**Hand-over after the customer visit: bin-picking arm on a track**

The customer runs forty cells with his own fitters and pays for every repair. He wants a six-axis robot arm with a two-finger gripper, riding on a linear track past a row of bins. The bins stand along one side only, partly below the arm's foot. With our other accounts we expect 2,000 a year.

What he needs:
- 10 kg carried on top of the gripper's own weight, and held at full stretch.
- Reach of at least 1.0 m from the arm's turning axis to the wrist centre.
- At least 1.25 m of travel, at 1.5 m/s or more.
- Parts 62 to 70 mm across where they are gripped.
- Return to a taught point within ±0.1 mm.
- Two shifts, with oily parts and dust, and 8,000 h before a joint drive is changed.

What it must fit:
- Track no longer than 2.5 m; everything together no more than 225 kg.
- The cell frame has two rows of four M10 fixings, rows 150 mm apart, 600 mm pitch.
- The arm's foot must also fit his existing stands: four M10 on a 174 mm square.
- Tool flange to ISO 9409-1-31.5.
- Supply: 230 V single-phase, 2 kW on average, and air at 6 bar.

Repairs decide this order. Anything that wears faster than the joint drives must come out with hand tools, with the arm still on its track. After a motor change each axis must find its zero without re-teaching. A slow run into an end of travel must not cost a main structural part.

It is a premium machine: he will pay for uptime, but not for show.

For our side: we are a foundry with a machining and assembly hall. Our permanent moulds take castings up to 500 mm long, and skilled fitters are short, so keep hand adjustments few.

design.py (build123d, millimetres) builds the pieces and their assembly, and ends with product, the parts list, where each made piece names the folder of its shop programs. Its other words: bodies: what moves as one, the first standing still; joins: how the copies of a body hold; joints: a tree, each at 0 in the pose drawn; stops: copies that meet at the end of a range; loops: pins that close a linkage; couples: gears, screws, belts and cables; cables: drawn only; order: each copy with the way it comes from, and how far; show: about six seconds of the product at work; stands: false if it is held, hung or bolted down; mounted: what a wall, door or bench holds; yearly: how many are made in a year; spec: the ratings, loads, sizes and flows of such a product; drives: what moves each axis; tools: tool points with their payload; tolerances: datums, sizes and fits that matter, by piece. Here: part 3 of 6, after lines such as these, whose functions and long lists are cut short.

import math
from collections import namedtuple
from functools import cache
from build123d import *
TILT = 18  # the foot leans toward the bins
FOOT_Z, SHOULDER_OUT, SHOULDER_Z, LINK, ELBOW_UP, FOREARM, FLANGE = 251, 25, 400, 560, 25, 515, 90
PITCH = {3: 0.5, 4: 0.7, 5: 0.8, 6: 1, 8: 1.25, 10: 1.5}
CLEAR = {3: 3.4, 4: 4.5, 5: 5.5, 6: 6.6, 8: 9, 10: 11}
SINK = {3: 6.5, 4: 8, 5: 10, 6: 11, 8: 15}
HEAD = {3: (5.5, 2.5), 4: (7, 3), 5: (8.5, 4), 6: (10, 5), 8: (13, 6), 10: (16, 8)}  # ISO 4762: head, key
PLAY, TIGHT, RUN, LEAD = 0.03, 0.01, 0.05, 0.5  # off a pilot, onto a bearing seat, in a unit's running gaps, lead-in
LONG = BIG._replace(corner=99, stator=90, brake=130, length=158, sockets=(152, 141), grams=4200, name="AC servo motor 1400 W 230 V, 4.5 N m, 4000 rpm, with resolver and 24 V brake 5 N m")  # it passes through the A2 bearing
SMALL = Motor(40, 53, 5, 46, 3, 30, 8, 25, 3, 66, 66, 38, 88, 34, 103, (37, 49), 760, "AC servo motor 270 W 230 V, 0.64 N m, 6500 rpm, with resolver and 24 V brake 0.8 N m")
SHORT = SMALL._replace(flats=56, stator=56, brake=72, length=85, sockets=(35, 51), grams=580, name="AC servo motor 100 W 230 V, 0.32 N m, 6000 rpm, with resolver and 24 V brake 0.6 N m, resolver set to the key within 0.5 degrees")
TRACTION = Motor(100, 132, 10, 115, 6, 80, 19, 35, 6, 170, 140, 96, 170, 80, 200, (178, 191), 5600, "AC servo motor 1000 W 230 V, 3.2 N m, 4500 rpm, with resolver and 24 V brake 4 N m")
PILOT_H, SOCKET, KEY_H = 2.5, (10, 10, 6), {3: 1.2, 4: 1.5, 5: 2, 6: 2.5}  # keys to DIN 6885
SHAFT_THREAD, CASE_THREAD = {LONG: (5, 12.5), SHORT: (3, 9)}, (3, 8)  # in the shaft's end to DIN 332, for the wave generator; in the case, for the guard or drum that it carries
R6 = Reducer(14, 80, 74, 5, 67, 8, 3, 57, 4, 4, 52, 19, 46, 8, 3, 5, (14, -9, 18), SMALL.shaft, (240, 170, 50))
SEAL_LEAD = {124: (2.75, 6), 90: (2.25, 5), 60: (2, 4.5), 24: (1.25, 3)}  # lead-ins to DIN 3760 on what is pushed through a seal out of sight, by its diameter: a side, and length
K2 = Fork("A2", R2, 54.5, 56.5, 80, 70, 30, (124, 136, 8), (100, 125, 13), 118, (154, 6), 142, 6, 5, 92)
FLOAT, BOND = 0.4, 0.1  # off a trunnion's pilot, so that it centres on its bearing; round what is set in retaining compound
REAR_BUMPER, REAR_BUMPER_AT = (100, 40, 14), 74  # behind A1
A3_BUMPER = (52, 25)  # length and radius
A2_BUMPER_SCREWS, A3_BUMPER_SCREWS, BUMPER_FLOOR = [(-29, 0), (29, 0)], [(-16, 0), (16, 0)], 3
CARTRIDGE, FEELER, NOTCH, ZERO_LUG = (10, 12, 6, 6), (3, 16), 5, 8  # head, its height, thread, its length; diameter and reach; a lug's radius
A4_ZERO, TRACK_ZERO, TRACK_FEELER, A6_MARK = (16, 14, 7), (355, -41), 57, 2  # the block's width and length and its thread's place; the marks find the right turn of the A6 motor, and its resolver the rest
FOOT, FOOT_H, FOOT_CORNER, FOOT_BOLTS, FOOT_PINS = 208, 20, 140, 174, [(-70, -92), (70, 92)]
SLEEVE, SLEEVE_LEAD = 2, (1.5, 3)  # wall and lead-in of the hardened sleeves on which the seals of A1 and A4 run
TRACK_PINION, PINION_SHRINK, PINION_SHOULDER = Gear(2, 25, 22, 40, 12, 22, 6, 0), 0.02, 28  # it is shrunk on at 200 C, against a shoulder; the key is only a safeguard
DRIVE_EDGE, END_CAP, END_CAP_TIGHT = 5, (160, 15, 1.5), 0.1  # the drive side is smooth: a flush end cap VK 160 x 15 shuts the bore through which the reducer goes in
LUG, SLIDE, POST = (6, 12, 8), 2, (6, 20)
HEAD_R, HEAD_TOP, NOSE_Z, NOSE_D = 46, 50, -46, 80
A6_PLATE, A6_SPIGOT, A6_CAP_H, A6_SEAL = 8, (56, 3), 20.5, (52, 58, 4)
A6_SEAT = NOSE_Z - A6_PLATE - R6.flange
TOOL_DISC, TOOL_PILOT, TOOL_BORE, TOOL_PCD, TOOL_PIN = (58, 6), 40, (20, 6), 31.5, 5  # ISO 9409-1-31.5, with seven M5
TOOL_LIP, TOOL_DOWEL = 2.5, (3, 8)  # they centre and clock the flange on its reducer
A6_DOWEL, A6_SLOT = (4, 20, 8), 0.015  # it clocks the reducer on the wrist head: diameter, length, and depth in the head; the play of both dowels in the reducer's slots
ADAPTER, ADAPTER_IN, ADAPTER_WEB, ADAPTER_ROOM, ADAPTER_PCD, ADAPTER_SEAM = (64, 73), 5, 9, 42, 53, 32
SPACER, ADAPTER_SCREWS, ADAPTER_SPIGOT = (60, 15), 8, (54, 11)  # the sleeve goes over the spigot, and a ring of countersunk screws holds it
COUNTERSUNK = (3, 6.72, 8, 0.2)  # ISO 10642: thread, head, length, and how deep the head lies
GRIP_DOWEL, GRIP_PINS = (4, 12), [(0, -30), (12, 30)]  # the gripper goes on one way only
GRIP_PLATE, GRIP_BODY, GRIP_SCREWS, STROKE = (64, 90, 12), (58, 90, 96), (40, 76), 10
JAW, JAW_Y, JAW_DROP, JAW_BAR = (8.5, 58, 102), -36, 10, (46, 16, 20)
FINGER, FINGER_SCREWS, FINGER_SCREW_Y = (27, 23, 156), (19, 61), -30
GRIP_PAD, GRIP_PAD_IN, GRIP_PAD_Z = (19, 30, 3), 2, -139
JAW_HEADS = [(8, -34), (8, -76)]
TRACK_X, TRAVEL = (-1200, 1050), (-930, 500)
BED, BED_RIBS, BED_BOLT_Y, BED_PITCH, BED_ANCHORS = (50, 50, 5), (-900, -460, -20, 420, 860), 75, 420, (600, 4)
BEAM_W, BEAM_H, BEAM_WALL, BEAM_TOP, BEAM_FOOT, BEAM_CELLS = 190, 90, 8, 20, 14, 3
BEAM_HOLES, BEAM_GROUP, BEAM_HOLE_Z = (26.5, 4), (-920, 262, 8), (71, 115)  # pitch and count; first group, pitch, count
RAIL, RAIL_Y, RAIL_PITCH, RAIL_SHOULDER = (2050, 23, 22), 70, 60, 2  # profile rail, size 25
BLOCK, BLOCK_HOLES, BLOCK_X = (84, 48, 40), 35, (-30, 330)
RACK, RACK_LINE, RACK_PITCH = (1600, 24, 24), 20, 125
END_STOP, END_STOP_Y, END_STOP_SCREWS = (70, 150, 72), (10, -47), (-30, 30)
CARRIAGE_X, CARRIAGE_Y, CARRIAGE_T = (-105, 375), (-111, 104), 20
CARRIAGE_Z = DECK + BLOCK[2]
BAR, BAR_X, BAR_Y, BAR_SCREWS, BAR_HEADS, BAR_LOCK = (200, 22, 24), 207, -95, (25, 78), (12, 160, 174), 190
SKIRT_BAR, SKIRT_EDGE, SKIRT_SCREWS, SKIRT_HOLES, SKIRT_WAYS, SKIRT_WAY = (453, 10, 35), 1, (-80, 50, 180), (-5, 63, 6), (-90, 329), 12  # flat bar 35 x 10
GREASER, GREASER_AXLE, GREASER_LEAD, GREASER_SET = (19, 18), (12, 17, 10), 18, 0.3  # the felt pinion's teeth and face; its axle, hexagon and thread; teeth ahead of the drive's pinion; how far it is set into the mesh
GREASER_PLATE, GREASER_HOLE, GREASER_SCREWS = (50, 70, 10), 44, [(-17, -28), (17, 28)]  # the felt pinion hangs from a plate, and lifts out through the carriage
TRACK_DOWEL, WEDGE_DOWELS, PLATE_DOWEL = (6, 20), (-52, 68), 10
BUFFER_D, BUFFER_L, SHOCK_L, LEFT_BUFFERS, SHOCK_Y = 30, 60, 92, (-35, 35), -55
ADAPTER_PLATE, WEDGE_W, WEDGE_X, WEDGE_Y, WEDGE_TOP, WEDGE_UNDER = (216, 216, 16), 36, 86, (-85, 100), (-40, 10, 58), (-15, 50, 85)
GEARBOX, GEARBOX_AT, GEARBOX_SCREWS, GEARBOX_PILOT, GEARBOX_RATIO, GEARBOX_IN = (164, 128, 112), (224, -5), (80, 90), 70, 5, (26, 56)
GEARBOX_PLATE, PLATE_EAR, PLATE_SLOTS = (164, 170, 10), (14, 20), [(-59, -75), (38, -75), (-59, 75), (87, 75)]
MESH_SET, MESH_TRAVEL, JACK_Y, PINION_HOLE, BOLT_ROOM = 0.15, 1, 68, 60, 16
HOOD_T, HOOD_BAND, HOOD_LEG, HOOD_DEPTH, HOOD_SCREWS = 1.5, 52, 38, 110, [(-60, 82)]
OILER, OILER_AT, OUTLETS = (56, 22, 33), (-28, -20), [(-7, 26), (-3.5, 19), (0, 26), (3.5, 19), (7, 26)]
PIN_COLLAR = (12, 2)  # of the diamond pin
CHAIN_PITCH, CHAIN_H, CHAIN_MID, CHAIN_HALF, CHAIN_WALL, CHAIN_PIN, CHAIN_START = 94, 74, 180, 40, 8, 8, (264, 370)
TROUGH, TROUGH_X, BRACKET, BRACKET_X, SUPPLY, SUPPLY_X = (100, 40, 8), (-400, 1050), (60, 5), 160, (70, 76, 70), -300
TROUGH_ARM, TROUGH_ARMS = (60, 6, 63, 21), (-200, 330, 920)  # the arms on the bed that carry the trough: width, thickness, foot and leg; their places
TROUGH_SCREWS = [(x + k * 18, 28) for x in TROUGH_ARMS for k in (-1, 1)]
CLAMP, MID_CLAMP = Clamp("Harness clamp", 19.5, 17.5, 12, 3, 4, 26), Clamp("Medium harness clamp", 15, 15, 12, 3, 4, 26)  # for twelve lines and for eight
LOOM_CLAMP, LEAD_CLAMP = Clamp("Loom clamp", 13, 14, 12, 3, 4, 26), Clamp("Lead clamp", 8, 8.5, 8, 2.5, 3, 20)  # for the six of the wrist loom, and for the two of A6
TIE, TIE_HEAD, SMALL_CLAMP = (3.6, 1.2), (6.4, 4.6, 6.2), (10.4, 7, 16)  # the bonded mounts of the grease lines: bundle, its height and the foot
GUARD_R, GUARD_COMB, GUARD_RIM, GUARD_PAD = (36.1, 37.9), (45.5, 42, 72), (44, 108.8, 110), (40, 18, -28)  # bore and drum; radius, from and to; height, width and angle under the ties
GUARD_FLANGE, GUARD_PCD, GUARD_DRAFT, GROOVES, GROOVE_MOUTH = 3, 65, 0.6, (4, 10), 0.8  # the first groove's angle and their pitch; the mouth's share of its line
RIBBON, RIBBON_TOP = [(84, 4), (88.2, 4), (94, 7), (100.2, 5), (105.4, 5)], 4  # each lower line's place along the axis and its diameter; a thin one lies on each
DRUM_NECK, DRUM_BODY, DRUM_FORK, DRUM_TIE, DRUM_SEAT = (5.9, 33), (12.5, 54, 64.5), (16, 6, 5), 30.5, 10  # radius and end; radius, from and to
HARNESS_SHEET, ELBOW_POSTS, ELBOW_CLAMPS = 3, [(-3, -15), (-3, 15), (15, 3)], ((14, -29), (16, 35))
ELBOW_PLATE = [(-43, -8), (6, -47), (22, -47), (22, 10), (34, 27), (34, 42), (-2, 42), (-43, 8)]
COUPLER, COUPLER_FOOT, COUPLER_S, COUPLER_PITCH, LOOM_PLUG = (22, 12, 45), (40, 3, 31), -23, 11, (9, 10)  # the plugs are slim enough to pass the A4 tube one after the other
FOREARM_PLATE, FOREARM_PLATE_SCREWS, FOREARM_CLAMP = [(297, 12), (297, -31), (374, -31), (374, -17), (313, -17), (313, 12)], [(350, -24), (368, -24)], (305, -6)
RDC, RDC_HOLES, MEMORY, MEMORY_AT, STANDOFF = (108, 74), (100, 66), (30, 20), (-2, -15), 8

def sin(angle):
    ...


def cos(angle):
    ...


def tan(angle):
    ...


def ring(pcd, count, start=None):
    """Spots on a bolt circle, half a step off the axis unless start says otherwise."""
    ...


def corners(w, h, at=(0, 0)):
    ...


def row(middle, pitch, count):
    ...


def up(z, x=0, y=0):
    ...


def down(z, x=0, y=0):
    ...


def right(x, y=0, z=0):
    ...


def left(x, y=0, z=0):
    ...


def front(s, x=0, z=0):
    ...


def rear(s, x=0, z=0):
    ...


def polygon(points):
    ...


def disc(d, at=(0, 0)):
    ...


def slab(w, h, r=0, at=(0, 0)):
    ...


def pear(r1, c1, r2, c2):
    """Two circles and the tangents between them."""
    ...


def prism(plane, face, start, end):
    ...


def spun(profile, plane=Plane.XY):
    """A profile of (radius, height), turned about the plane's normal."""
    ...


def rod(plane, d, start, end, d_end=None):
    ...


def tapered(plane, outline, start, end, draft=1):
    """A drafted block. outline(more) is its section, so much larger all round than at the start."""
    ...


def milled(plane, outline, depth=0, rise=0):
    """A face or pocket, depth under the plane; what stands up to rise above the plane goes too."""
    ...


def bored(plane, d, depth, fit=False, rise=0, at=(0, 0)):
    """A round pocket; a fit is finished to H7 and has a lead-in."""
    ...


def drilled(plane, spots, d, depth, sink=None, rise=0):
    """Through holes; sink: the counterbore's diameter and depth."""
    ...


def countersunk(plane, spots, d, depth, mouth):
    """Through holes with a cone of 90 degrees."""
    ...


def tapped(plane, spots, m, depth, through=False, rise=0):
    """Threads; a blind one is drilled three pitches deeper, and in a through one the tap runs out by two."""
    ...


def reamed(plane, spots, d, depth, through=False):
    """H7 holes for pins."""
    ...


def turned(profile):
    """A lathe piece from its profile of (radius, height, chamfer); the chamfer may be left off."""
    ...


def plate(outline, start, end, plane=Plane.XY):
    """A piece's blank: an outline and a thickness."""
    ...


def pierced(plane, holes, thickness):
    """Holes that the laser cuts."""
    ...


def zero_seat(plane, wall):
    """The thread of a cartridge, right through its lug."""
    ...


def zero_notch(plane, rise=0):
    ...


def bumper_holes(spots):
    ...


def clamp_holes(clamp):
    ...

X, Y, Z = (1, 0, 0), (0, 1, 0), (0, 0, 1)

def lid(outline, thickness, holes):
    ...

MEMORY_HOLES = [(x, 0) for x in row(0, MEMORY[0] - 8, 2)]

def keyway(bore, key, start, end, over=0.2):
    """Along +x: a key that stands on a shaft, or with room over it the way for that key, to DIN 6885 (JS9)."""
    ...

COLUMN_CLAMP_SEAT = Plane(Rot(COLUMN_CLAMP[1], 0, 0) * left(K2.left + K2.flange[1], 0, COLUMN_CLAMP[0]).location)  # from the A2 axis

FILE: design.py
@cache
def make_trunnion(fork):
    (d, outer, w), (flange, t) = fork.bearing, fork.flange
    shoulder, pilot = fork.left - fork.hub + 0.5, fork.left - fork.cheek - 2
    with BuildPart() as trunnion:
        turned([(fork.bore / 2, -t, 1.5), (flange / 2, -t, LEAD), (flange / 2, 0), ((outer + 1 - FLOAT) / 2, 0), ((outer + 1 - FLOAT) / 2, pilot, LEAD), (d / 2 + w / 4, pilot), (d / 2 + w / 4, shoulder),
                ((d + TIGHT) / 2, shoulder), ((d + TIGHT) / 2, shoulder + w, LEAD), (fork.bore / 2, shoulder + w, 1)])
        drilled(down(-t), ring(fork.pcd, fork.n), CLEAR[fork.m], t)
        tapped(down(-t), ring(fork.pcd, 2, 60), fork.m, t, through=True)  # two of its screws jack it out of the bearing
        if fork is K2:
            tapped(Plane(right(-fork.left).location.inverse() * COLUMN_CLAMP_SEAT.location), clamp_holes(CLAMP), CLAMP.m, t, through=True)
    return trunnion.part


def adjuster_plane(stage):
    return Plane((0, stage.lug, stage.plate_t + LUG[2] / 2), X, (0, -1, 0))


@cache
def make_motor_plate(stage):
    lug, motor = slab(LUG[1], LUG[0], 0, (0, stage.lug + LUG[0] / 2)), stage.motor
    with BuildPart() as slide:
        with BuildSketch() as outline:
            add(pear(stage.plate_r, (0, 0), 9, (0, stage.lug + 1)))
            with Locations((0, -motor.side / 2 - 2)):
                Rectangle(100, motor.side / 2 + 2 + stage.lug + LUG[0], align=(Align.CENTER, Align.MIN), mode=Mode.INTERSECT)
        plate(outline.sketch.face(), 0, stage.plate_t + LUG[2])
        milled(up(stage.plate_t + LUG[2]), slab(140, 140) - lug, LUG[2])
        top = up(stage.plate_t)
        bored(top, motor.pilot, stage.plate_t + 0.5, fit=True)
        tapped(top, ring(motor.pcd, 4), motor.m, stage.plate_t, through=True)
        for x in (-stage.clamp, stage.clamp):
            milled(top, slab(CLEAR[4], CLEAR[4] + 2 * SLIDE, CLEAR[4] / 2 - 0.01, (x, 0)), stage.plate_t + 0.5)
        tapped(adjuster_plane(stage), [(0, 0)], 4, LUG[0], through=True)
    return slide.part


@cache
def make_a6_motor_plate():
    """Its z = 0 lies on the head's nose; the reducer seats on the underside."""
    with BuildPart() as disc_:
        turned([(SMALL.pilot / 2, A6_SPIGOT[1], LEAD), (SMALL.pilot / 2, R6.back + 0.5 - A6_PLATE), (R6.pilot / 2, R6.back + 0.5 - A6_PLATE), (R6.pilot / 2, -A6_PLATE, LEAD), (NOSE_D / 2, -A6_PLATE, LEAD), (NOSE_D / 2, 0, LEAD),
                ((A6_SPIGOT[0] - PLAY) / 2, 0), ((A6_SPIGOT[0] - PLAY) / 2, A6_SPIGOT[1], LEAD)])
        drilled(up(0), ring(R6.pcd, R6.n), CLEAR[R6.m], A6_PLATE)
        drilled(up(0), [(0, R6.pcd / 2)], CLEAR[A6_DOWEL[0]], A6_PLATE)  # the reducer's dowel passes freely
        tapped(up(A6_SPIGOT[1]), ring(SMALL.pcd, 4), SMALL.m, A6_SPIGOT[1] + A6_PLATE - R6.back - 0.5, through=True)
    return disc_.part


CAP_MARK, FLANGE_MARK = rear(-NOSE_D / 2, 0, A6_CAP_H - 4), rear(-TOOL_DISC[0] / 2, 0, 1)  # in line at the zero of A6


@cache
def make_a6_cap():
    """Its z = 0 lies toward the motor plate."""
    step, seat = R6.flange - 0.3, A6_CAP_H - A6_SEAL[2] - 0.5
    with BuildPart() as cap:
        turned([(R6.od / 2 + 0.1, 0), (NOSE_D / 2, 0, LEAD), (NOSE_D / 2, A6_CAP_H, 2), (A6_SEAL[1] / 2, A6_CAP_H, LEAD), (A6_SEAL[1] / 2, seat), (R6.out_d / 2 + 1, seat), (R6.out_d / 2 + 1, step + R6.nose + 0.5),
                (R6.pilot / 2, step + R6.nose + 0.5), (R6.pilot / 2, step, LEAD), (R6.od / 2 + 0.1, step)])
        drilled(up(A6_CAP_H), ring(R6.pcd, R6.n), CLEAR[R6.m], A6_CAP_H - step, (SINK[R6.m], A6_CAP_H - step - 6))
        drilled(CAP_MARK, [(0, 0)], A6_MARK, 0.3)
    return cap.part


TOOL_H = FLANGE + A6_SEAT - R6.out_z
TOOL_HOLES, TOOL_DOWEL_AT = ring(TOOL_PCD, 8, 90), [(R6.out_pcd / 2, 0)]


@cache
def make_tool_flange():
    """ISO 9409-1-31.5. Its z = 0 lies on the reducer's output, which it overlaps by a lip."""
    with BuildPart() as flange:
        turned([(0, 0), (R6.out_d / 2, 0), (R6.out_d / 2, -TOOL_LIP, LEAD), (TOOL_DISC[0] / 2, -TOOL_LIP), (TOOL_DISC[0] / 2, TOOL_DISC[1], LEAD), ((TOOL_PILOT - PLAY) / 2, TOOL_DISC[1]), ((TOOL_PILOT - PLAY) / 2, TOOL_H, LEAD),
                (TOOL_BORE[0] / 2, TOOL_H, LEAD), (TOOL_BORE[0] / 2, TOOL_H - TOOL_BORE[1]), (0, TOOL_H - TOOL_BORE[1])])
        drilled(up(TOOL_DISC[1]), ring(R6.out_pcd, R6.out_n), CLEAR[R6.out_m], TOOL_DISC[1], (5.9, 3))
        tapped(up(TOOL_H), TOOL_HOLES[1:], 5, TOOL_H, through=True)
        reamed(up(TOOL_H), TOOL_HOLES[:1], TOOL_PIN, 6)
        reamed(down(0), TOOL_DOWEL_AT, TOOL_DOWEL[0], TOOL_DISC[1], through=True)
        drilled(FLANGE_MARK, [(0, 0)], A6_MARK, 0.3)
    return flange.part


@cache
def make_zero_cartridge(reach):
    """Its spring holds the feeler back, a millimetre off the next link."""
    (d, h, m, length), r = CARTRIDGE, FEELER[0] / 2
    with BuildPart() as cartridge:
        add(spun([(0, -reach), (r, 1 - reach), (r, -length), (m / 2, -length), (m / 2, 0), (d / 2, 0), (d / 2, h - 1), (d / 2 - 1, h), (2.5, h), (2.5, h - 2), (0, h - 2)]))
    return cartridge.part


# ======== What carries the harness ========

GUARD_SEAT, GUARD_SCREWS = LONG.brake - K2.web, ring(GUARD_PCD, 3, 75)  # on the shoulder behind the motor's brake
DRUM_FOOT, DRUM_LEADS = SHORT.side / 2 - 0.5 + SOCKET[2], (SHORT.sockets[1] - SHORT.sockets[0]) / 2  # on the boss between the motor's sockets


def guard_plane(angle):
    """Through the guard's axis, so many degrees from the link's top toward its front: x runs along the axis, y outward."""
    return Plane((0, 0, 0), Z, (-cos(angle), sin(angle), 0))


def ribbon_line(k):
    """One of the ten lines: its place along the axis, its diameter, its height over the drum, and its groove's radius and angle."""
    z, under = RIBBON[k // 2]
    d, height = (RIBBON_TOP, under + RIBBON_TOP / 2) if k % 2 else (under, under / 2)
    return z, d, height, min(GUARD_R[1] + 0.3 + height, GUARD_COMB[0] - 0.3 - d / 2), GROOVES[0] + k * GROOVES[1]


TIE_SPAN = (RIBBON[0][0] - RIBBON[0][1] / 2, RIBBON[-1][0] + RIBBON[-1][1] / 2)
TIE_FLOOR, GUARD_TIES = GUARD_PAD[0] - 1.8, [guard_plane(GUARD_PAD[2]).offset(w) for w in row(0, GUARD_PAD[1] / 2 - 1, 2)]


def guard_end(angle):
    """Across the guard's axis, with its y outward at that angle."""
    return Plane.XY.rotated((0, 0, -angle))


@cache
def guard_skin():
    """Drum, rim, comb and pad, before they are hollowed."""
    (_, drum), (comb, start, end), (rim, rim_z, last), (pad, width, angle) = GUARD_R, GUARD_COMB, GUARD_RIM, GUARD_PAD
    half = 4.5 * GROOVES[1] + 8

    def sector(less):
        a, b, c = (Vector(sin(t), cos(t)) * (comb - less) for t in (1.5 * less - half, 0, half - 1.5 * less))
        return Face(Wire([Edge.make_line((0, less), a), Edge.make_three_point_arc(a, b, c), Edge.make_line(c, (0, less))]))

    with BuildPart() as guard:
        add(spun([(0, end), (drum, end), (drum, TIE_SPAN[1]), (rim, rim_z), (rim, last), (0, last)]))
        add(tapered(guard_end(GROOVES[0] - 8 + half), sector, end, start, GUARD_DRAFT) & guard_underside())
        flat = polygon([(-width / 2 - 5, pad - 6), (width / 2 + 5, pad - 6), (width / 2, pad), (-width / 2, pad)])
        add(prism(guard_end(angle), flat, end, last) & spun([(0, end), (drum - 2, end), (rim, TIE_SPAN[0]), (rim, last), (0, last)]))
    return guard.part


def guard_underside():
    """All that lies under the comb's sloping top."""
    return spun([(0, 0), (100, 0), (100, GUARD_COMB[2] - (100 - GUARD_R[1]) * tan(10)), (GUARD_R[1], GUARD_COMB[2]), (0, GUARD_COMB[2])])


def tie_ways():
    """Each tie goes down through a slot, along under the ribbon's pad, and up round the drum's end."""
    first, last, w = *TIE_SPAN, TIE[0] + 1
    return [tapered(guard_end(GUARD_PAD[2]), lambda more: slab(w + 2 * more, 8 + 2 * more, 0, (x, top - 4)), high, GUARD_COMB[2], GUARD_DRAFT)
            for x in row(0, GUARD_PAD[1] / 2 - 1, 2) for top, high in ((TIE_FLOOR, last), (TIE_FLOOR + 3, first))]

@cache
def make_a2_cable_guard():
    """Its z runs out along the motor. The lines are clipped and tied onto it outside the column, and go in with it."""
    (bore, drum), (_, start, end), last, flange = GUARD_R, GUARD_COMB, GUARD_RIM[2], GUARD_SEAT + GUARD_FLANGE
    cap, wider = LONG.cap_d / 2 + 0.5, lambda z: bore + abs(z - GUARD_SEAT) * tan(GUARD_DRAFT)
    with BuildPart() as guard:
        add(guard_skin())
        add(spun([(0, start), (wider(start), start), (bore, GUARD_SEAT), (cap, GUARD_SEAT), (cap, flange), (bore, flange), (wider(last), last), (0, last)]), mode=Mode.SUBTRACT)
        for _, d, _, r, a in map(ribbon_line, range(2 * len(RIBBON))):
            seat = lambda more: pear(d / 2 + 0.05 + more, (0, r), 1 + more, (0, drum + 2)) if r - d / 2 > drum + 1 else disc(d + 0.1 + 2 * more, (0, r))
            mouth = lambda more: slab(GROOVE_MOUTH * d + 2 * more, 2 * d, 0, (0, r + d))
            add([tapered(guard_end(a), outline, end, start, GUARD_DRAFT) for outline in (seat, mouth)], mode=Mode.SUBTRACT)
        add(tie_ways(), mode=Mode.SUBTRACT)
        add([prism(plane, slab(4, 20, 0, (TIE_SPAN[1] + 2, TIE_FLOOR + 2)), -TIE[0] / 2 - 0.5, TIE[0] / 2 + 0.5) for plane in GUARD_TIES], mode=Mode.SUBTRACT)
        add(prism(guard_plane(-45), slab(GUARD_FLANGE, 10, 0, (GUARD_SEAT + GUARD_FLANGE / 2, bore - 6)), -SOCKET[0] / 2 - 1, SOCKET[0] / 2 + 1), mode=Mode.SUBTRACT)  # it passes over the motor's sockets
        add([rod(up(GUARD_SEAT, *spot), CLEAR[CASE_THREAD[0]], 0, GUARD_FLANGE) for spot in GUARD_SCREWS], mode=Mode.SUBTRACT)
    return guard.part


def drum_room():
    """The drum is hollow down to the seat of its screw."""
    (neck, neck_z), (r, start, end), m, seat = DRUM_NECK, DRUM_BODY, CASE_THREAD[0], DRUM_FOOT + DRUM_SEAT
    return spun([(0, DRUM_FOOT), (CLEAR[m] / 2, DRUM_FOOT), (CLEAR[m] / 2 + 0.1, seat), (SINK[m] / 2 + 0.5, seat), (r - 2.7, start), (r - 2.5, end), (0, end)])


@cache
def make_a5_cable_drum():
    """Its z runs out through the trunnion; the fork at its foot keeps it from turning on the motor."""
    (neck, neck_z), (r, start, end), (w, t, depth) = DRUM_NECK, DRUM_BODY, DRUM_FORK
    with BuildPart() as drum:
        add(spun([(0, DRUM_FOOT), (neck, DRUM_FOOT), (neck, neck_z), (r, start), (r, end - 0.5), (r - 0.5, end), (0, end)]))
        add(prism(Plane.XY, slab(w, t, 1), DRUM_FOOT - depth, DRUM_FOOT + 3))
        add([prism(Plane.XY, slab(SOCKET[0] + 0.4, 2 * t), 0, DRUM_FOOT), drum_room()], mode=Mode.SUBTRACT)
    return drum.part


ELBOW_CLAMP_SEATS = [Plane((*spot, HARNESS_SHEET), along, Z) for spot, along in zip(ELBOW_CLAMPS, (Y, X))]
FOREARM_CLAMP_SEAT, COUPLER_SEAT = Plane((*FOREARM_CLAMP, HARNESS_SHEET), Y, Z), up(HARNESS_SHEET, COUPLER_S)
COUPLER_SCREWS = [(x, 0) for x in row(0, COUPLER_FOOT[2], 2)]


def harness_plate(points, holes, threads):
    """A sheet with round corners; threads: each a seat, the spots on it and their size."""
    outline = polygon(points)
    with BuildPart() as sheet:
        plate(outline.fillet_2d(4, outline.vertices()), 0, HARNESS_SHEET)
        pierced(up(HARNESS_SHEET), [disc(CLEAR[4], spot) for spot in holes], HARNESS_SHEET)
        for seat, spots, m in threads:
            tapped(up(HARNESS_SHEET), [tuple(seat.from_local_coords(spot))[:2] for spot in spots], m, HARNESS_SHEET, through=True)
    return sheet.part


@cache
def make_elbow_harness_plate():
    """Its x runs forward from A3, its y up."""
    return harness_plate(ELBOW_PLATE, ELBOW_POSTS, [*((seat, clamp_holes(clamp), clamp.m) for seat, clamp in zip(ELBOW_CLAMP_SEATS, (MID_CLAMP, LOOM_CLAMP))), (COUPLER_SEAT, COUPLER_SCREWS, 3)])


@cache
def make_forearm_harness_plate():
    """Its x runs forward from A3, its y up."""
    return harness_plate(FOREARM_PLATE, FOREARM_PLATE_SCREWS, [(FOREARM_CLAMP_SEAT, clamp_holes(LOOM_CLAMP), LOOM_CLAMP.m)])


# ======== Gripper ========

ADAPTER_PLUG, ADAPTER_DOWEL = Plane((0, ADAPTER[0] / 2, 11), X, Y), [(ADAPTER_PCD / 2, 0)]
SLEEVE_R, SLEEVE_H = ADAPTER[0] / 2 - 0.5, ADAPTER[1] - ADAPTER_SEAM


def adapter_ring(r, z):
    return [Plane((x, y, z + ADAPTER_SPIGOT[1] / 2 - 0.5), Z, (x, y, 0)) for x, y in ring(2 * r, ADAPTER_SCREWS)]


@cache
def make_tool_spacer():
    """It takes the flange of ISO 9409-1-31.5 and hands the same on; its z runs away from the flange."""
    r, pilot, end = SPACER[0] / 2, (TOOL_PILOT - PLAY) / 2, SPACER[1] + ADAPTER_IN
    with BuildPart() as spacer:
        turned([(10, ADAPTER_IN), (TOOL_PILOT / 2, ADAPTER_IN), (TOOL_PILOT / 2, 0, LEAD), (r, 0, LEAD), (r, SPACER[1] - 0.2, LEAD), (pilot, SPACER[1] - 0.2), (pilot, end, LEAD), (10, end, LEAD)])
        drilled(up(end), TOOL_HOLES, CLEAR[5], SPACER[1])  # the flange's pin passes freely, and clocks the adapter
    return spacer.part


@cache
def make_tool_adapter():
    """The half on the arm. Its z runs away from the flange."""
    r, web, spigot, end = ADAPTER[0] / 2, ADAPTER_IN + ADAPTER_WEB, (ADAPTER_SPIGOT[0] - PLAY) / 2, ADAPTER_SEAM + ADAPTER_SPIGOT[1]
    with BuildPart() as adapter:
        turned([(10, ADAPTER_IN), (TOOL_PILOT / 2, ADAPTER_IN), (TOOL_PILOT / 2, 0, LEAD), (r, 0, 1), (r, ADAPTER_SEAM, LEAD), (spigot, ADAPTER_SEAM), (spigot, end, LEAD), (ADAPTER_ROOM / 2, end, LEAD), (ADAPTER_ROOM / 2, web), (10, web)])
        drilled(down(ADAPTER_IN), [(x, -y) for x, y in TOOL_HOLES[1:]], CLEAR[5], ADAPTER_WEB)
        reamed(down(ADAPTER_IN), [(x, -y) for x, y in TOOL_HOLES[:1]], TOOL_PIN, 6)
        tapped(ADAPTER_PLUG, [(0, 0)], 5, 7)
        for plane in adapter_ring(spigot, ADAPTER_SEAM):
            tapped(plane, [(0, 0)], COUNTERSUNK[0], spigot - ADAPTER_ROOM / 2, through=True)
    return adapter.part


@cache
def make_adapter_sleeve():
    """The half on the gripper. Its z = 0 lies on the adapter's shoulder."""
    bore, depth = ADAPTER_SPIGOT[0] / 2, ADAPTER_SPIGOT[1] + 0.5
    with BuildPart() as sleeve:
        turned([(ADAPTER_ROOM / 2, depth), (bore, depth), (bore, 0, LEAD), (SLEEVE_R, 0, 0.3), (SLEEVE_R, SLEEVE_H, 1), (ADAPTER_ROOM / 2, SLEEVE_H, LEAD)])
        tapped(up(SLEEVE_H), ring(ADAPTER_PCD, 4), 5, 12)
        reamed(up(SLEEVE_H), ADAPTER_DOWEL, GRIP_DOWEL[0], GRIP_DOWEL[1] / 2 + 1)
        for plane in adapter_ring(SLEEVE_R, 0):
            countersunk(plane, [(0, 0)], CLEAR[COUNTERSUNK[0]], SLEEVE_R - bore, COUNTERSUNK[1] + 2 * COUNTERSUNK[3])
    return sleeve.part


@cache
def make_gripper_plate():
    with BuildPart() as top:
        plate(slab(*GRIP_PLATE[:2], 2), 0, GRIP_PLATE[2] + 3)
        milled(up(GRIP_PLATE[2] + 3), slab(120, 140) - disc(ADAPTER_ROOM - PLAY), 3)
        drilled(up(GRIP_PLATE[2]), corners(*GRIP_SCREWS), CLEAR[5], GRIP_PLATE[2], (SINK[5], 5.5))
        drilled(down(0), ring(ADAPTER_PCD, 4), CLEAR[5], GRIP_PLATE[2], (SINK[5], 5.5))
        reamed(up(GRIP_PLATE[2]), ADAPTER_DOWEL, GRIP_DOWEL[0], GRIP_DOWEL[1] / 2 + 1)
        reamed(down(0), [(x, -y) for x, y in GRIP_PINS], GRIP_DOWEL[0], GRIP_DOWEL[1] / 2 + 1)
    return top.part


JAW_X = GRIP_BODY[0] / 2 + 0.5
JAW_BARS = -GRIP_BODY[2] / 2


@cache
def make_gripper_body():
    w, d, h = GRIP_BODY
    with BuildPart() as gripper:
        extrude(slab(w, d, 2), h, dir=(0, 0, -1))
        add(prism(right(0), slab(JAW_BAR[1] + 2 * RUN, 2 * JAW_BAR[2] + 4 * RUN, 0, (0, JAW_BARS)), -w, w), mode=Mode.SUBTRACT)
        for plane in (front(d / 2), rear(-d / 2)):  # sensor slots and the ends of the T guide
            add([prism(plane, slab(2, h - 20, 0, (x, 10 - h / 2)), -2, 0) for x in (-15.5, 15.5)], mode=Mode.SUBTRACT)
            add([prism(plane, polygon([(k * 3, 20 - h), (k * 15, 20 - h), (k * 15, 18 - h), (k * 7, 17 - h), (k * 16, 7 - h), (k * 3, 7 - h)]), -5, 0) for k in (-1, 1)], mode=Mode.SUBTRACT)
            add(prism(plane, slab(w, 1.5, 0, (0, 6 - h)), -1.5, 0), mode=Mode.SUBTRACT)
        add([rod(up(0, *spot), 5, -12, 0) for spot in corners(*GRIP_SCREWS)] + [rod(rear(-d / 2, x, -16), 5, -7, 0) for x in (-8, 8)], mode=Mode.SUBTRACT)
        first, second = map(Vector, GRIP_PINS)
        slip, r = (second - first).normalized() / 2, (GRIP_DOWEL[0] + PLAY) / 2  # a hole for one pin and a slot for the other
        add([prism(Plane.XY, hole, -GRIP_DOWEL[1] / 2 - 1, 0) for hole in (disc(2 * r, first), pear(r, tuple(second - slip), r, tuple(second + slip)))], mode=Mode.SUBTRACT)
    return gripper.part


@cache
def make_gripper_jaw(way):
    with BuildPart() as jaw:
        extrude(right(JAW_X) * slab(JAW[1], JAW[2], 1.5, (JAW_Y + JAW[1] / 2, -JAW_DROP - JAW[2] / 2)), JAW[0], dir=X)
        add(prism(right(JAW_X), slab(JAW_BAR[1], JAW_BAR[2], 0, (0, JAW_BARS + way * (JAW_BAR[2] / 2 + RUN))), -JAW_BAR[0], 0))
        add([rod(right(JAW_X, FINGER_SCREW_Y, -z), 5, 0, JAW[0]) for z in FINGER_SCREWS], mode=Mode.SUBTRACT)
        for spot in JAW_HEADS:  # the sunk screws that hold the plate to its bar
            add([prism(right(JAW_X + JAW[0]), disc(SINK[5], spot) - disc(HEAD[5][0], spot), -5, 0), prism(right(JAW_X + JAW[0]), Pos(*spot) * polygon(ring(4.6, 6)), -3, 0)], mode=Mode.SUBTRACT)
        if way < 0:
            mirror(about=Plane.YZ, mode=Mode.REPLACE)
    return jaw.part


def pad_seat(way):
    """The floor of the pocket in a finger's gripping face."""
    return Plane((way * (JAW_X + GRIP_PAD_IN), (FINGER[1] - GRIP_BODY[1]) / 2, GRIP_PAD_Z), (0, -way, 0), (-way, 0, 0))


@cache
def make_finger(way):
    outer = JAW_X + FINGER[0]
    side = right if way > 0 else left
    inner = left(-JAW_X) if way > 0 else right(-JAW_X)
    with BuildPart() as finger:
        plate(slab(FINGER[1], FINGER[2], 1, (way * (FINGER[1] - GRIP_BODY[1]) / 2, -FINGER[2] / 2)), JAW_X, outer, side(0))
        milled(inner, slab(40, JAW[2] + JAW_DROP + 26, 5.5, (-way * (JAW_Y + 20), 7 - (JAW[2] + JAW_DROP) / 2)), JAW[0])
        milled(pad_seat(way).offset(GRIP_PAD_IN), slab(GRIP_PAD[0] + 0.2, GRIP_PAD[1] + 0.2, 4.1), GRIP_PAD_IN)
        drilled(side(outer), [(way * FINGER_SCREW_Y, -z) for z in FINGER_SCREWS], CLEAR[5], FINGER[0] - JAW[0], (SINK[5], 5.5))
    return finger.part


@cache
def make_grip_pad():
    """Its grooves let the oil out from under it."""
    w, h, t = GRIP_PAD
    with BuildPart() as pad:
        extrude(slab(w, h, 4), t)
        add([prism(up(t), slab(w, 1, 0, (0, y)), -0.8, 0) for y in row(0, 5, 5)] + [prism(up(t), slab(1, h, 0, (x, 0)), -0.8, 0) for x in row(0, 5, 3)], mode=Mode.SUBTRACT)
    return pad.part


# ======== Track ========

TRACK_L, TRACK_MID = TRACK_X[1] - TRACK_X[0], sum(TRACK_X) / 2
BED_BOLTS = row(TRACK_MID, BED_PITCH, 6)
GREASER_AT = (GEARBOX_AT[0] + GREASER_LEAD * math.pi * TRACK_PINION.module, RACK_LINE + GREASER_SET - TRACK_PINION.module * GREASER[0] / 2)
RACK_MID = round((GEARBOX_AT[0] + GREASER_AT[0] + sum(TRAVEL)) / 2)
RACK_HOLES, RACK_SCREW_Y = row(0, RACK_PITCH, int((RACK[0] - 40) // RACK_PITCH) + 1), RACK_LINE + 13
STOP_FACES = (CARRIAGE_X[0] - BUFFER_L + TRAVEL[0], BAR_X + BAR[0] + BUFFER_L + TRAVEL[1])
END_STOPS = list(zip((STOP_FACES[0] - END_STOP[0] / 2, STOP_FACES[1] + END_STOP[0] / 2), END_STOP_Y))
STOP_SCREWS = [(x, y + dy) for x, y in END_STOPS for dy in END_STOP_SCREWS]
RAIL_MID = sum(STOP_FACES) / 2
RAIL_HOLES = row(0, RAIL_PITCH, int((RAIL[0] - 16) // RAIL_PITCH) + 1)


def channel(w, h, wall):
    """Its back lies on y = 0, its legs point up."""
    return polygon([(-w / 2, 0), (w / 2, 0), (w / 2, h), (w / 2 - wall, h), (w / 2 - wall, wall), (wall - w / 2, wall), (wall - w / 2, h), (-w / 2, h)])


@cache
def make_bed_channel():
    with BuildPart() as bed:
        extrude(right(0) * channel(*BED), TRACK_L / 2, both=True)
        line = BED_BOLT_Y + BED[1] - BEAM_W / 2
        drilled(front(BED[0] / 2), [(x - TRACK_MID, line) for x in BED_BOLTS], CLEAR[8], BED[2])
        drilled(rear(-BED[0] / 2), [(x, line) for x in row(0, *BED_ANCHORS)], CLEAR[10], BED[2])  # for the cell's frame
    return bed.part


@cache
def make_bed_rib():
    return lid(slab(BED[0] - BED[2], BED[1] - 2 * BED[2] - 0.4), 10, [])


@cache
def make_chain_trough():
    with BuildPart() as trough:
        extrude(right(0) * channel(*TROUGH), (TROUGH_X[1] - TROUGH_X[0]) / 2, both=True)
        tapped(front(TROUGH[0] / 2), [(x - sum(TROUGH_X) / 2, z) for x, z in TROUGH_SCREWS], 6, TROUGH[2], through=True)
        tapped(up(TROUGH[2]), [(x - sum(TROUGH_X) / 2, y - CHAIN_MID) for x, y in CHAIN_FIXED + SUPPLY_SCREWS], 5, TROUGH[2], through=True)
        tapped(up(TROUGH[2]), [(TROUGH_EARTH[0] - sum(TROUGH_X) / 2, TROUGH_EARTH[1] - CHAIN_MID)], 4, TROUGH[2], through=True)
    return trough.part


def beam_section(stock):
    """The extrusion: three cells, and a land on top that keeps stock for the seats."""
    cell = (BEAM_W - 2 * BEAM_WALL - (BEAM_CELLS - 1) * BEAM_WALL) / BEAM_CELLS
    return slab(BEAM_W, BEAM_H + stock, 2, (0, (BEAM_H + stock) / 2)), [slab(cell, BEAM_H - BEAM_TOP - BEAM_FOOT, 3, (y, (BEAM_H - BEAM_TOP + BEAM_FOOT) / 2)) for y in row(0, cell + BEAM_WALL, BEAM_CELLS)]


@cache
def make_beam():
    outline, cells = beam_section(RAIL_SHOULDER)
    top = up(BEAM_H)
    with BuildPart() as beam:
        extrude(right(TRACK_X[0]) * outline.cut(*cells), TRACK_L, dir=X)
        seats = [(-RAIL_Y - 9.5, RAIL[1] + 19), (RAIL_Y + 9.5, RAIL[1] + 19), (RACK_LINE + 5, RACK[1] + 10)]  # rails and rack lie against shoulders
        for y, width in seats:
            milled(up(BEAM_H + RAIL_SHOULDER), slab(TRACK_L + 40, width, 0, (TRACK_MID, y)), RAIL_SHOULDER)
        for x, _ in END_STOPS:
            milled(up(BEAM_H + RAIL_SHOULDER), slab(END_STOP[0] + 1, BEAM_W + 40, 0, (x, 0)), RAIL_SHOULDER)
        tapped(top, [(RAIL_MID + x, y) for y in (-RAIL_Y, RAIL_Y) for x in RAIL_HOLES] + [(RACK_MID + x, RACK_SCREW_Y) for x in RACK_HOLES], 6, 14)
        tapped(top, STOP_SCREWS, 10, BEAM_TOP, through=True)
        zero_notch(up(BEAM_H + RAIL_SHOULDER, *TRACK_ZERO))
        tapped(down(0), [(x, y) for x in BED_BOLTS for y in (-BED_BOLT_Y, BED_BOLT_Y)], 8, BEAM_FOOT, through=True)
        groups = [x for k in range(BEAM_GROUP[2]) for x in row(BEAM_GROUP[0] + k * BEAM_GROUP[1] + 42, *BEAM_HOLES)]
        tapped(front(BEAM_W / 2), [(x, z - BED[1]) for x in groups for z in BEAM_HOLE_Z], 8, BEAM_WALL, through=True)
    return beam.part


@cache
def make_end_stop():
    with BuildPart() as block:
        plate(slab(*END_STOP[:2], 6), 0, END_STOP[2])
        drilled(up(END_STOP[2]), [(0, y) for y in END_STOP_SCREWS], CLEAR[10], END_STOP[2], (18, END_STOP[2] - 35))
    return block.part


BLOCK_SCREWS = [spot for x in BLOCK_X for y in (-RAIL_Y, RAIL_Y) for spot in corners(BLOCK_HOLES, BLOCK_HOLES, (x, y))]
WEDGE_SCREWS = [(x - 8, y) for x in (-WEDGE_X, WEDGE_X) for y in WEDGE_UNDER]
WEDGE_PINS = [(x - 8, y) for x in (-WEDGE_X, WEDGE_X) for y in WEDGE_DOWELS]
DATUM_PINS = [(x, (BLOCK[1] + TRACK_DOWEL[0]) / 2 - RAIL_Y) for x in BLOCK_X]  # the front blocks lie against them
SLOT_SCREWS, JACK_PIN = [(GEARBOX_AT[0] + x, GEARBOX_AT[1] + y) for x, y in PLATE_SLOTS], [(GEARBOX_AT[0], GEARBOX_AT[1] + JACK_Y)]
BRACKET_SCREWS = row(BRACKET_X, 36, 2)
CARRIAGE_MID = CARRIAGE_T / 2


@cache
def make_carriage():
    (x0, x1), (y0, y1) = CARRIAGE_X, CARRIAGE_Y
    top = up(CARRIAGE_T)
    with BuildPart() as carriage:
        with BuildSketch() as outline:
            Polygon((x0, y0), (BAR_X - 7, y0), (BAR_X - 7, BAR_Y), (x1, BAR_Y), (x1, y1), (x0, y1), align=None)
            fillet(outline.vertices().filter_by(lambda v: abs(v.Y - BAR_Y) < 0.01 and v.X < x1 - 1), 6.5)
        plate(outline.sketch.face(), 0, CARRIAGE_T)
        drilled(top, BLOCK_SCREWS, CLEAR[6], CARRIAGE_T, (SINK[6], 7))
        drilled(top, WEDGE_SCREWS, CLEAR[8], CARRIAGE_T)
        drilled(top, corners(*GEARBOX_SCREWS, GEARBOX_AT), BOLT_ROOM, CARRIAGE_T)
        tapped(top, SLOT_SCREWS, 8, CARRIAGE_T, through=True)
        drilled(top, [(x, y0 + SKIRT_BAR[1] / 2 + 1) for x in SKIRT_SCREWS], CLEAR[4], CARRIAGE_T, (SINK[4], 6))
        bored(top, PINION_HOLE, CARRIAGE_T + 0.5, at=GEARBOX_AT)
        reamed(top, JACK_PIN, TRACK_DOWEL[0], TRACK_DOWEL[1] / 2 + 1)
        reamed(top, WEDGE_PINS, TRACK_DOWEL[0], CARRIAGE_T, through=True)
        reamed(down(0), [(x, -y) for x, y in DATUM_PINS], TRACK_DOWEL[0], TRACK_DOWEL[1] / 2 + 1)
        bored(top, GREASER_HOLE, CARRIAGE_T + 0.5, at=GREASER_AT)
        tapped(top, [(GREASER_AT[0] + x, GREASER_AT[1] + y) for x, y in GREASER_SCREWS], 5, 12)
        zero_seat(up(CARRIAGE_T, *TRACK_ZERO), CARRIAGE_T)
        tapped(front(-BAR_Y, 0, CARRIAGE_MID), [(BAR_X + x, 0) for x in BAR_SCREWS], 6, 14)
        tapped(left(-x0, 0, CARRIAGE_MID), [(y, 0) for y in LEFT_BUFFERS], 8, 16)
        tapped(right(x1, 0, CARRIAGE_MID), [(SHOCK_Y, 0)], 8, 16)
        tapped(rear(-y1, 0, CARRIAGE_MID), [(-x, 0) for x in BRACKET_SCREWS], 6, 11)
    return carriage.part


JACK_PLANE = rear(-GEARBOX_PLATE[1] / 2, 0, GEARBOX_PLATE[2] / 2)


@cache
def make_gearbox_plate():
    """Its origin lies under the pinion's axis; the ear brings the fourth screw out from under the motor."""
    (w, d, t), (reach, ear), top = GEARBOX_PLATE, PLATE_EAR, up(GEARBOX_PLATE[2])
    slot = lambda width, travel, spot: slab(width, width + 2 * travel, width / 2 - 0.01, spot)
    with BuildPart() as slide:
        with BuildSketch() as outline:
            Polygon((-w / 2, -d / 2), (w / 2, -d / 2), (w / 2, d / 2 - ear), (w / 2 + reach, d / 2 - ear), (w / 2 + reach, d / 2), (-w / 2, d / 2), align=None)
            fillet(outline.vertices(), 6.5)
        plate(outline.sketch.face(), 0, t)
        bored(top, GEARBOX_PILOT, t + 0.5, fit=True)
        drilled(top, corners(*GEARBOX_SCREWS), CLEAR[8], t)
        for spot in PLATE_SLOTS:
            milled(top, slot(CLEAR[8], MESH_TRAVEL, spot), t + 0.5)
        milled(top, slot(TRACK_DOWEL[0] + 0.2, MESH_TRAVEL + 0.5, (0, JACK_Y)), t + 0.5)
        tapped(JACK_PLANE, [(0, 0)], 5, d / 2 - JACK_Y - TRACK_DOWEL[0] / 2 - MESH_TRAVEL, through=True)
    return slide.part


@cache
def make_greaser_plate():
    """Its z = 0 lies on the carriage."""
    w, d, t = GREASER_PLATE
    with BuildPart() as hanger:
        plate(slab(w, d, 3), 0, t)
        tapped(up(t), [(0, 0)], GREASER_AXLE[2], t, through=True)
        drilled(up(t), GREASER_SCREWS, CLEAR[5], t)
    return hanger.part


BAR_TOP = up(BAR[2] - CARRIAGE_MID, 0, -BAR[1] / 2)


@cache
def make_buffer_bar():
    with BuildPart() as bar:
        plate(slab(BAR[0], BAR[2], 1, (BAR[0] / 2, (BAR[2] - CARRIAGE_T) / 2)), 0, BAR[1], front(0))
        drilled(front(BAR[1]), [(x, 0) for x in BAR_SCREWS], CLEAR[6], BAR[1], (SINK[6], 7))
        tapped(right(BAR[0], -BAR[1] / 2), [(0, 0)], 8, 16)
        tapped(front(BAR[1], BAR_LOCK), [(0, 0)], 6, BAR[1] / 2 - 4, through=True)  # a set screw locks the buffer
        tapped(BAR_TOP, [(x, 0) for x in BAR_HEADS], 5, 14)
    return bar.part


@cache
def make_carriage_skirt():
    """A length of bright flat bar. Its z = 0 lies under the carriage."""
    face = front(SKIRT_BAR[1])
    with BuildPart() as skirt:
        with BuildSketch(right(CARRIAGE_X[0], -SKIRT_BAR[1] / 2, -SKIRT_BAR[2] / 2)):
            RectangleRounded(*SKIRT_BAR[1:], SKIRT_EDGE)
        extrude(amount=SKIRT_BAR[0])
        drilled(face, [(SKIRT_HOLES[0] + k * SKIRT_HOLES[1], -15) for k in range(SKIRT_HOLES[2])], 7, SKIRT_BAR[1])
        drilled(face, [(x, -15) for x in SKIRT_WAYS], SKIRT_WAY, SKIRT_BAR[1])  # the grease lines pass to the blocks
        milled(rear(0), slab(60, SKIRT_WAY + 2, 5.5, (SKIRT_WAY / 2 - SKIRT_WAYS[1] - 29, -15)), SKIRT_BAR[1] / 2)
        tapped(up(0, 0, -SKIRT_BAR[1] / 2), [(x, 0) for x in SKIRT_SCREWS], 4, 8)
    return skirt.part


FOOT_PLANE = Plane((0, 0, FOOT_Z), X, (0, -sin(TILT), cos(TILT)))
WEDGE_FACE = FOOT_PLANE.offset(-ADAPTER_PLATE[2])


@cache
def make_wedge():
    height = lambda y: WEDGE_FACE.origin.Z + (y - WEDGE_FACE.origin.Y) * tan(TILT)
    floor = CARRIAGE_Z + CARRIAGE_T
    with BuildPart() as wedge:
        plate(polygon([(WEDGE_Y[0], floor), (WEDGE_Y[1], floor), *((y, height(y)) for y in WEDGE_Y[::-1])]), -WEDGE_W / 2, WEDGE_W / 2, right(0))
        tapped(WEDGE_FACE, [(8, y) for y in WEDGE_TOP], 8, 15)
        tapped(down(floor), [(-8, -y) for y in WEDGE_UNDER], 8, 17)
        reamed(down(floor), [(-8, -y) for y in WEDGE_DOWELS], TRACK_DOWEL[0], TRACK_DOWEL[1] / 2 + 1)
        reamed(WEDGE_FACE, [(-8, PLATE_DOWEL)], TRACK_DOWEL[0], 43, through=True)
    return wedge.part


PLATE_SCREWS = [(x + 8, y) for x in (-WEDGE_X, WEDGE_X) for y in WEDGE_TOP]
PLATE_PINS = [(x - 8, PLATE_DOWEL) for x in (-WEDGE_X, WEDGE_X)]


@cache
def make_adapter_plate():
    with BuildPart() as seat:
        plate(slab(*ADAPTER_PLATE[:2], 3), -ADAPTER_PLATE[2], 0)
        tapped(up(0), corners(FOOT_BOLTS, FOOT_BOLTS), 10, ADAPTER_PLATE[2], through=True)
        reamed(up(0), FOOT_PINS, 8, 10)
        bored(up(0, *FOOT_PINS[1]), PIN_COLLAR[0] + 1, PIN_COLLAR[1])
        drilled(up(0), PLATE_SCREWS, CLEAR[8], ADAPTER_PLATE[2], (SINK[8], 9))
        reamed(up(0), PLATE_PINS, TRACK_DOWEL[0], ADAPTER_PLATE[2], through=True)
    return seat.part


def bent(flat, t, radius):
    """A sheet that lies on z = 0 for y < 0 and is folded up at y = 0: the flat, the bend, and the leg on y = radius."""
    base, leg, (x0, x1) = flat
    extrude(base, t, dir=Z)
    with BuildSketch(right(x0)) as knee:
        with Locations((0, radius + t)):
            Circle(radius + t)
            Circle(radius, mode=Mode.SUBTRACT)
            Rectangle(2 * radius + 2 * t, 2 * radius + 2 * t, align=(Align.MIN, Align.MAX), mode=Mode.INTERSECT)
    extrude(knee.sketch, x1 - x0, dir=X)
    extrude(front(-radius - t, 0, radius + t) * leg, t, dir=(0, -1, 0))


def hood_flat():
    """Top and front of the gearbox's hood, each measured from the bend; the hood is drawn on its back."""
    half, h = GEARBOX[0] / 2 + 2, GEARBOX[2] - HOOD_T - 2
    leg = polygon([(-half, 0), (half, 0), (half, HOOD_BAND), (HOOD_LEG - half, HOOD_BAND), (HOOD_LEG - half, h), (-half, h)])
    holes = [disc(CLEAR[6], (x, GEARBOX[2] - HOOD_T - z)) for x, z in HOOD_SCREWS]
    oiler = [disc(CLEAR[5], (x, GEARBOX[1] / -2 + HOOD_T - OILER_AT[1])) for x in row(OILER_AT[0], OILER[0] - 12, 2)]
    return slab(2 * half, HOOD_DEPTH, 0, (0, -HOOD_DEPTH / 2)).cut(*oiler).face(), leg.cut(*holes).face(), (-half, half)


@cache
def make_gearbox_hood():
    with BuildPart() as hood:
        bent(hood_flat(), HOOD_T, HOOD_T)
    return hood.part


CHAIN_UNDER = CHAIN_START[1] - CHAIN_H / 2
CHAIN_MOVING = [(x, y) for x in row(BRACKET_X, 30, 2) for y in row(CHAIN_MID, 40, 2)]


def bracket_flat():
    """Shelf and leg of the chain's bracket, each measured from the bend; it is drawn on its back."""
    w, t = BRACKET
    knee, drop = CARRIAGE_Y[1] + 2 * t, CHAIN_UNDER - 2 * t - CARRIAGE_Z
    shelf = slab(w, CHAIN_MID + CHAIN_HALF - knee, 0, (0, (knee - CHAIN_MID - CHAIN_HALF) / 2))
    leg = slab(w, drop, 0, (0, drop / 2)).cut(*[disc(CLEAR[6], (x - BRACKET_X, drop - CARRIAGE_MID)) for x in BRACKET_SCREWS])
    return shelf.face(), leg.face(), (-w / 2, w / 2)


@cache
def make_chain_bracket():
    with BuildPart() as bracket:
        bent(bracket_flat(), BRACKET[1], BRACKET[1])
        tapped(down(0), [(x - BRACKET_X, y - CARRIAGE_Y[1] - 2 * BRACKET[1]) for x, y in CHAIN_MOVING], 5, BRACKET[1], through=True)
    return bracket.part


def arm_flat():
    """Foot and leg of an arm that carries the chain's trough, each measured from the bend."""
    w, t, foot, leg = TROUGH_ARM
    holes = [disc(CLEAR[6], (x - TROUGH_ARMS[0], z - BED[2] - 2 * t)) for x, z in TROUGH_SCREWS[:2]]
    return slab(w, foot, 0, (0, -foot / 2)).face(), slab(w, leg, 0, (0, leg / 2)).cut(*holes).face(), (-w / 2, w / 2)


@cache
def make_trough_arm():
    with BuildPart() as arm:
        bent(arm_flat(), TROUGH_ARM[1], TROUGH_ARM[1])
    return arm.part


@cache
def make_converter_board():
    return lid(slab(*RDC), 1.6, [disc(3.2, spot) for spot in corners(*RDC_HOLES)])


@cache
def make_memory_board():
    return lid(slab(*MEMORY), 1.6, [disc(3.2, spot) for spot in MEMORY_HOLES])


# ======== Bought units ========


@cache
def make_screw(m, length):
    """ISO 4762."""
    d, key = HEAD[m]
    with BuildPart() as screw:
        add(spun([(0, -length), (m / 2 - 0.5 * PITCH[m], -length), (m / 2, 0.5 * PITCH[m] - length), (m / 2, 0), (d / 2, 0), (d / 2, 0.9 * m), (d / 2 - 0.1 * m, m), (0, m)]))
        with BuildSketch(Plane.XY.offset(m)):
            RegularPolygon(key / 2, 6, major_radius=False)
        extrude(amount=-0.55 * m, mode=Mode.SUBTRACT)
    return screw.part


@cache
def make_button_screw(length):
    """ISO 7380, M3."""
    with BuildPart() as screw:
        with BuildSketch(Plane.XZ):
            with BuildLine():
                Polyline((1.15, 1.65), (0, 1.65), (0, -length), (1.15, -length), (1.5, 0.35 - length), (1.5, 0), (2.85, 0), (2.85, 0.25))
                RadiusArc((2.85, 0.25), (1.15, 1.65), -3.2)
            make_face()
        revolve(axis=Axis.Z)
        with BuildSketch(Plane.XY.offset(1.65)):
            RegularPolygon(0.98, 6, major_radius=False)
        extrude(amount=-1.1, mode=Mode.SUBTRACT)
    return screw.part


@cache
def make_countersunk_screw():
    """ISO 10642."""
    m, head, length, _ = COUNTERSUNK
    with BuildPart() as screw:
        add(spun([(0, -length), (m / 2 - 0.3, -length), (m / 2, 0.3 - length), (m / 2, (m - head) / 2), (head / 2, 0), (0, 0)]))
        with BuildSketch():
            RegularPolygon(1, 6, major_radius=False)
        extrude(amount=-1.2, mode=Mode.SUBTRACT)
    return screw.part


@cache
def make_hex_bolt(m, length):
    """ISO 4017."""
    flats, h = {4: (7, 2.8), 8: (13, 5.3)}[m]
    with BuildPart() as bolt:
        with BuildSketch():
            RegularPolygon(flats / 2, 6, major_radius=False)
        extrude(amount=h)
        add(rod(Plane.XY, m, -length, 0))
    return bolt.part


@cache
def make_set_screw(m, length):
    """ISO 4026."""
    with BuildPart() as screw:
        add(spun([(0, -length), (0.38 * m, -length), (m / 2, 0.12 * m - length), (m / 2, 0), (0, 0)]))
        with BuildSketch():
            RegularPolygon(m / 4, 6, major_radius=False)
        extrude(amount=-m / 2, mode=Mode.SUBTRACT)
    return screw.part


@cache
def make_hexagon(flats, h, bore, stud=0):
    """A nut, or with a stud a standoff."""
    with BuildPart() as nut:
        with BuildSketch():
            RegularPolygon(flats / 2, 6, major_radius=False)
        extrude(amount=h)
        add(rod(Plane.XY, bore, 1 if stud else 0, h), mode=Mode.SUBTRACT)
        if stud:
            add(rod(Plane.XY, bore, -stud, 0))
    return nut.part


@cache
def make_ring(bore, d, h):
    with BuildPart() as washer:
        add(spun([(bore / 2, 0), (d / 2, 0), (d / 2, h), (bore / 2, h)]))
    return washer.part


def make_panel_nut(m):
    return make_hexagon(m + 4, 3, m)


@cache
def make_rear_a2_bumper():
    with BuildPart() as bumper:
        extrude(slab(*REAR_BUMPER[:2], 6), REAR_BUMPER[2])
        fillet(bumper.edges().group_by(Axis.Z)[-1], 5)
        bumper_holes(A2_BUMPER_SCREWS)
    return bumper.part


@cache
def make_a3_bumper():
    length, r = A3_BUMPER
    with BuildPart() as bumper:
        extrude(right(0) * (disc(2 * r) & slab(2 * r, r, 0, (0, r / 2))), length / 2, both=True)
        bumper_holes(A3_BUMPER_SCREWS)
    return bumper.part


@cache
def make_pad(w, h, t):
    with BuildPart() as pad:
        extrude(slab(w, h, 1), t)
    return pad.part


@cache
def make_end_cap():
    """Its face lies at z = 0."""
    (_, h, t), d = END_CAP, END_CAP[0] + END_CAP_TIGHT
    with BuildPart() as cap:
        add(spun([(0, 0), (d / 2 - 0.3, 0), (d / 2, -0.3), (d / 2, 1.5 - h), (d / 2 - 0.5, -h), (d / 2 - 2, -h), (d / 2 - 2, -t), (0, -t)]))
    return cap.part


@cache
def make_wear_sleeve(d, length):
    """Its lead-in lies at the far end."""
    with BuildPart() as sleeve:
        add(spun([(d / 2 - SLEEVE, 0), (d / 2, 0), (d / 2, length - SLEEVE_LEAD[1]), (d / 2 - SLEEVE_LEAD[0], length), (d / 2 - SLEEVE, length)]))
    return sleeve.part


COUPLER_WAYS = [(x, z) for z in row(COUPLER[2] / 2 + 0.5, COUPLER_PITCH, 4) for x in row(0, COUPLER_PITCH, 2)]

@cache
def make_coupler():
    """It stands on its foot, with the plugs of both sides in it."""
    reach = COUPLER[1] / 2 + LOOM_PLUG[1]
    with BuildPart() as coupler:
        extrude(slab(*COUPLER[:2], 2), COUPLER[2])
        extrude(slab(COUPLER_FOOT[0], COUPLER[1], 3), COUPLER_FOOT[1])
        add([rod(front(0, x, z), LOOM_PLUG[0], -reach, reach) for x, z in COUPLER_WAYS])
        add([rod(up(0, *spot), CLEAR[3], 0, COUPLER_FOOT[1]) for spot in COUPLER_SCREWS], mode=Mode.SUBTRACT)
    return coupler.part


@cache
def make_pin(d, length):
    """ISO 2338, or hardened ISO 8734."""
    with BuildPart() as pin:
        Cylinder(d / 2, length, align=(Align.CENTER, Align.CENTER, Align.MIN))
        chamfer(pin.edges().filter_by(GeomType.CIRCLE), d / 10)
    return pin.part


@cache
def make_diamond_pin(d, length, collar):
    """Its head is ground under size and relieved along x, toward the round pin, which takes up 0.1 of pitch error; its collar lies captive in the joint."""
    middle, a, b, room = up(length / 2), 0.35 * d, 0.675 * d, 0.2
    with BuildPart() as pin:
        add(make_pin(d, length / 2 - room))
        add(Pos(0, 0, length / 2 - collar[1]) * make_pin(d - RUN, length / 2 + collar[1]))
        add(rod(middle, collar[0], -collar[1], -room))
        add(prism(middle, slab(2 * d, 2 * d) - polygon([(a, 0), (0, b), (-a, 0), (0, -b)]), 0, length), mode=Mode.SUBTRACT)
    return pin.part


@cache
def make_bearing(size, outer):
    """One ring of a sealed ball bearing; the inner one has the balls' track and the seals."""
    d, big, w = size
    race = (3 * big + d) / 8
    track = [(race, 0.5), (race, 0.3 * w), (race + w / 12, w / 2), (race, 0.7 * w), (race, w - 0.5)]
    with BuildPart() as bearing:
        if outer:
            add(spun([(race + RUN, 0), (big / 2 - 0.4, 0), (big / 2, 0.4), (big / 2, w - 0.4), (big / 2 - 0.4, w), (race + RUN, w), *((r + RUN, z) for r, z in track[-2:0:-1])]))
        else:
            add(spun([(d / 2 + 0.4, w), (d / 2, w - 0.4), (d / 2, 0.4), (d / 2 + 0.4, 0), ((big + 3 * d) / 8, 0), ((big + 3 * d) / 8, 0.5), *track, ((big + 3 * d) / 8, w - 0.5), ((big + 3 * d) / 8, w)]))
    return bearing.part


@cache
def make_seal(d, big, w):
    """A rotary lip seal."""
    a, b = d / 2, big / 2
    t = (b - a) / 4
    with BuildPart() as seal:
        add(spun([(b, 0), (b, w), (b - t, w), (b - t, w / 4), (a + 1.5 * t, w / 4), (a + t, 0.8 * w), (a, 0.8 * w), (a, 0.6 * w), (a + 0.6 * t, 0)]))
    return seal.part


def socket_spots(motor):
    """Where the power lead and the resolver lead leave a motor, along +x."""
    return [((motor.side / 2 - 0.5 if z < motor.stator else motor.cap_d / 2) + SOCKET[2], 0, -z) for z in motor.sockets]


CASE_THREADS = {LONG: [down(-LONG.brake, *spot) for spot in ring(GUARD_PCD, 3, 60)], SHORT: [right(DRUM_FOOT, 0, -sum(SHORT.sockets) / 2)]}


@cache
def make_motor_case(motor):
    with BuildPart() as case:
        extrude(disc(motor.corner) & slab(motor.side, motor.side), motor.flange, dir=(0, 0, -1))
        add(rod(Plane.XY, motor.pilot - PLAY, 0, PILOT_H))
        with BuildSketch():
            if motor is TRACTION:  # square, with its corners relieved for the screws
                Rectangle(motor.side - 1, motor.side - 1)
                with Locations(*ring(motor.pcd + 11, 4)):
                    Circle(12, mode=Mode.SUBTRACT)
            else:
                RegularPolygon(motor.side / 2 - 0.5, 8, major_radius=False, rotation=22.5)
        extrude(amount=-motor.flats)
        add([rod(Plane.XY, motor.brake_d, -motor.brake, -motor.flange), rod(Plane.XY, motor.cap_d, -motor.length, -motor.brake),
             *(prism(right(0, 0, z), slab(*SOCKET[:2], 2), 0, x) for x, _, z in socket_spots(motor))])
        if motor is SHORT:  # the boss for the A5 drum
            add(prism(CASE_THREADS[motor][0], slab(SOCKET[0], 2 * DRUM_LEADS), -DRUM_FOOT, 0))
        add([rod(up(0, *spot), CLEAR[motor.m], -motor.flange, 0) for spot in ring(motor.pcd, 4)] + [rod(plane, CASE_THREAD[0], -CASE_THREAD[1], 0) for plane in CASE_THREADS.get(motor, [])], mode=Mode.SUBTRACT)
        add(spun([(r + RUN * bool(r), z) for r, z in rotor_profile(motor, RUN)]), mode=Mode.SUBTRACT)
    return case.part


def rotor_profile(motor, gap):
    """Shaft, magnets, brake disc and resolver rotor."""
    r = (motor.shaft - PLAY) / 2
    drums = [(0.27 * motor.side, motor.flange + 6, motor.stator - 6), (0.38 * motor.brake_d, motor.stator + 4, motor.stator + 8), (0.25 * motor.cap_d, motor.brake + 3, motor.length - 6)]
    return [(0, motor.reach), (r, motor.reach), *(p for big, a, b in drums for p in ((r, gap - a), (big, gap - a), (big, -b - gap), (r, -b - gap)))][:-1] + [(0, 6 - motor.length - gap)]


@cache
def make_motor_rotor(motor):
    with BuildPart() as rotor:
        add(spun(rotor_profile(motor, 0)))
        add(keyway(motor.shaft, motor.key, PILOT_H + 3, motor.reach - 1, 0))
        if motor in SHAFT_THREAD:
            add(rod(up(motor.reach), SHAFT_THREAD[motor][0], -SHAFT_THREAD[motor][1], 0), mode=Mode.SUBTRACT)
    return rotor.part


def led_in(d, z, lead=(LEAD, LEAD)):
    """The end at z of a diameter d, from its side up to its face."""
    side, length = SEAL_LEAD.get(d, lead)
    return [((d - PLAY) / 2, z - length), ((d - PLAY) / 2 - side, z)]
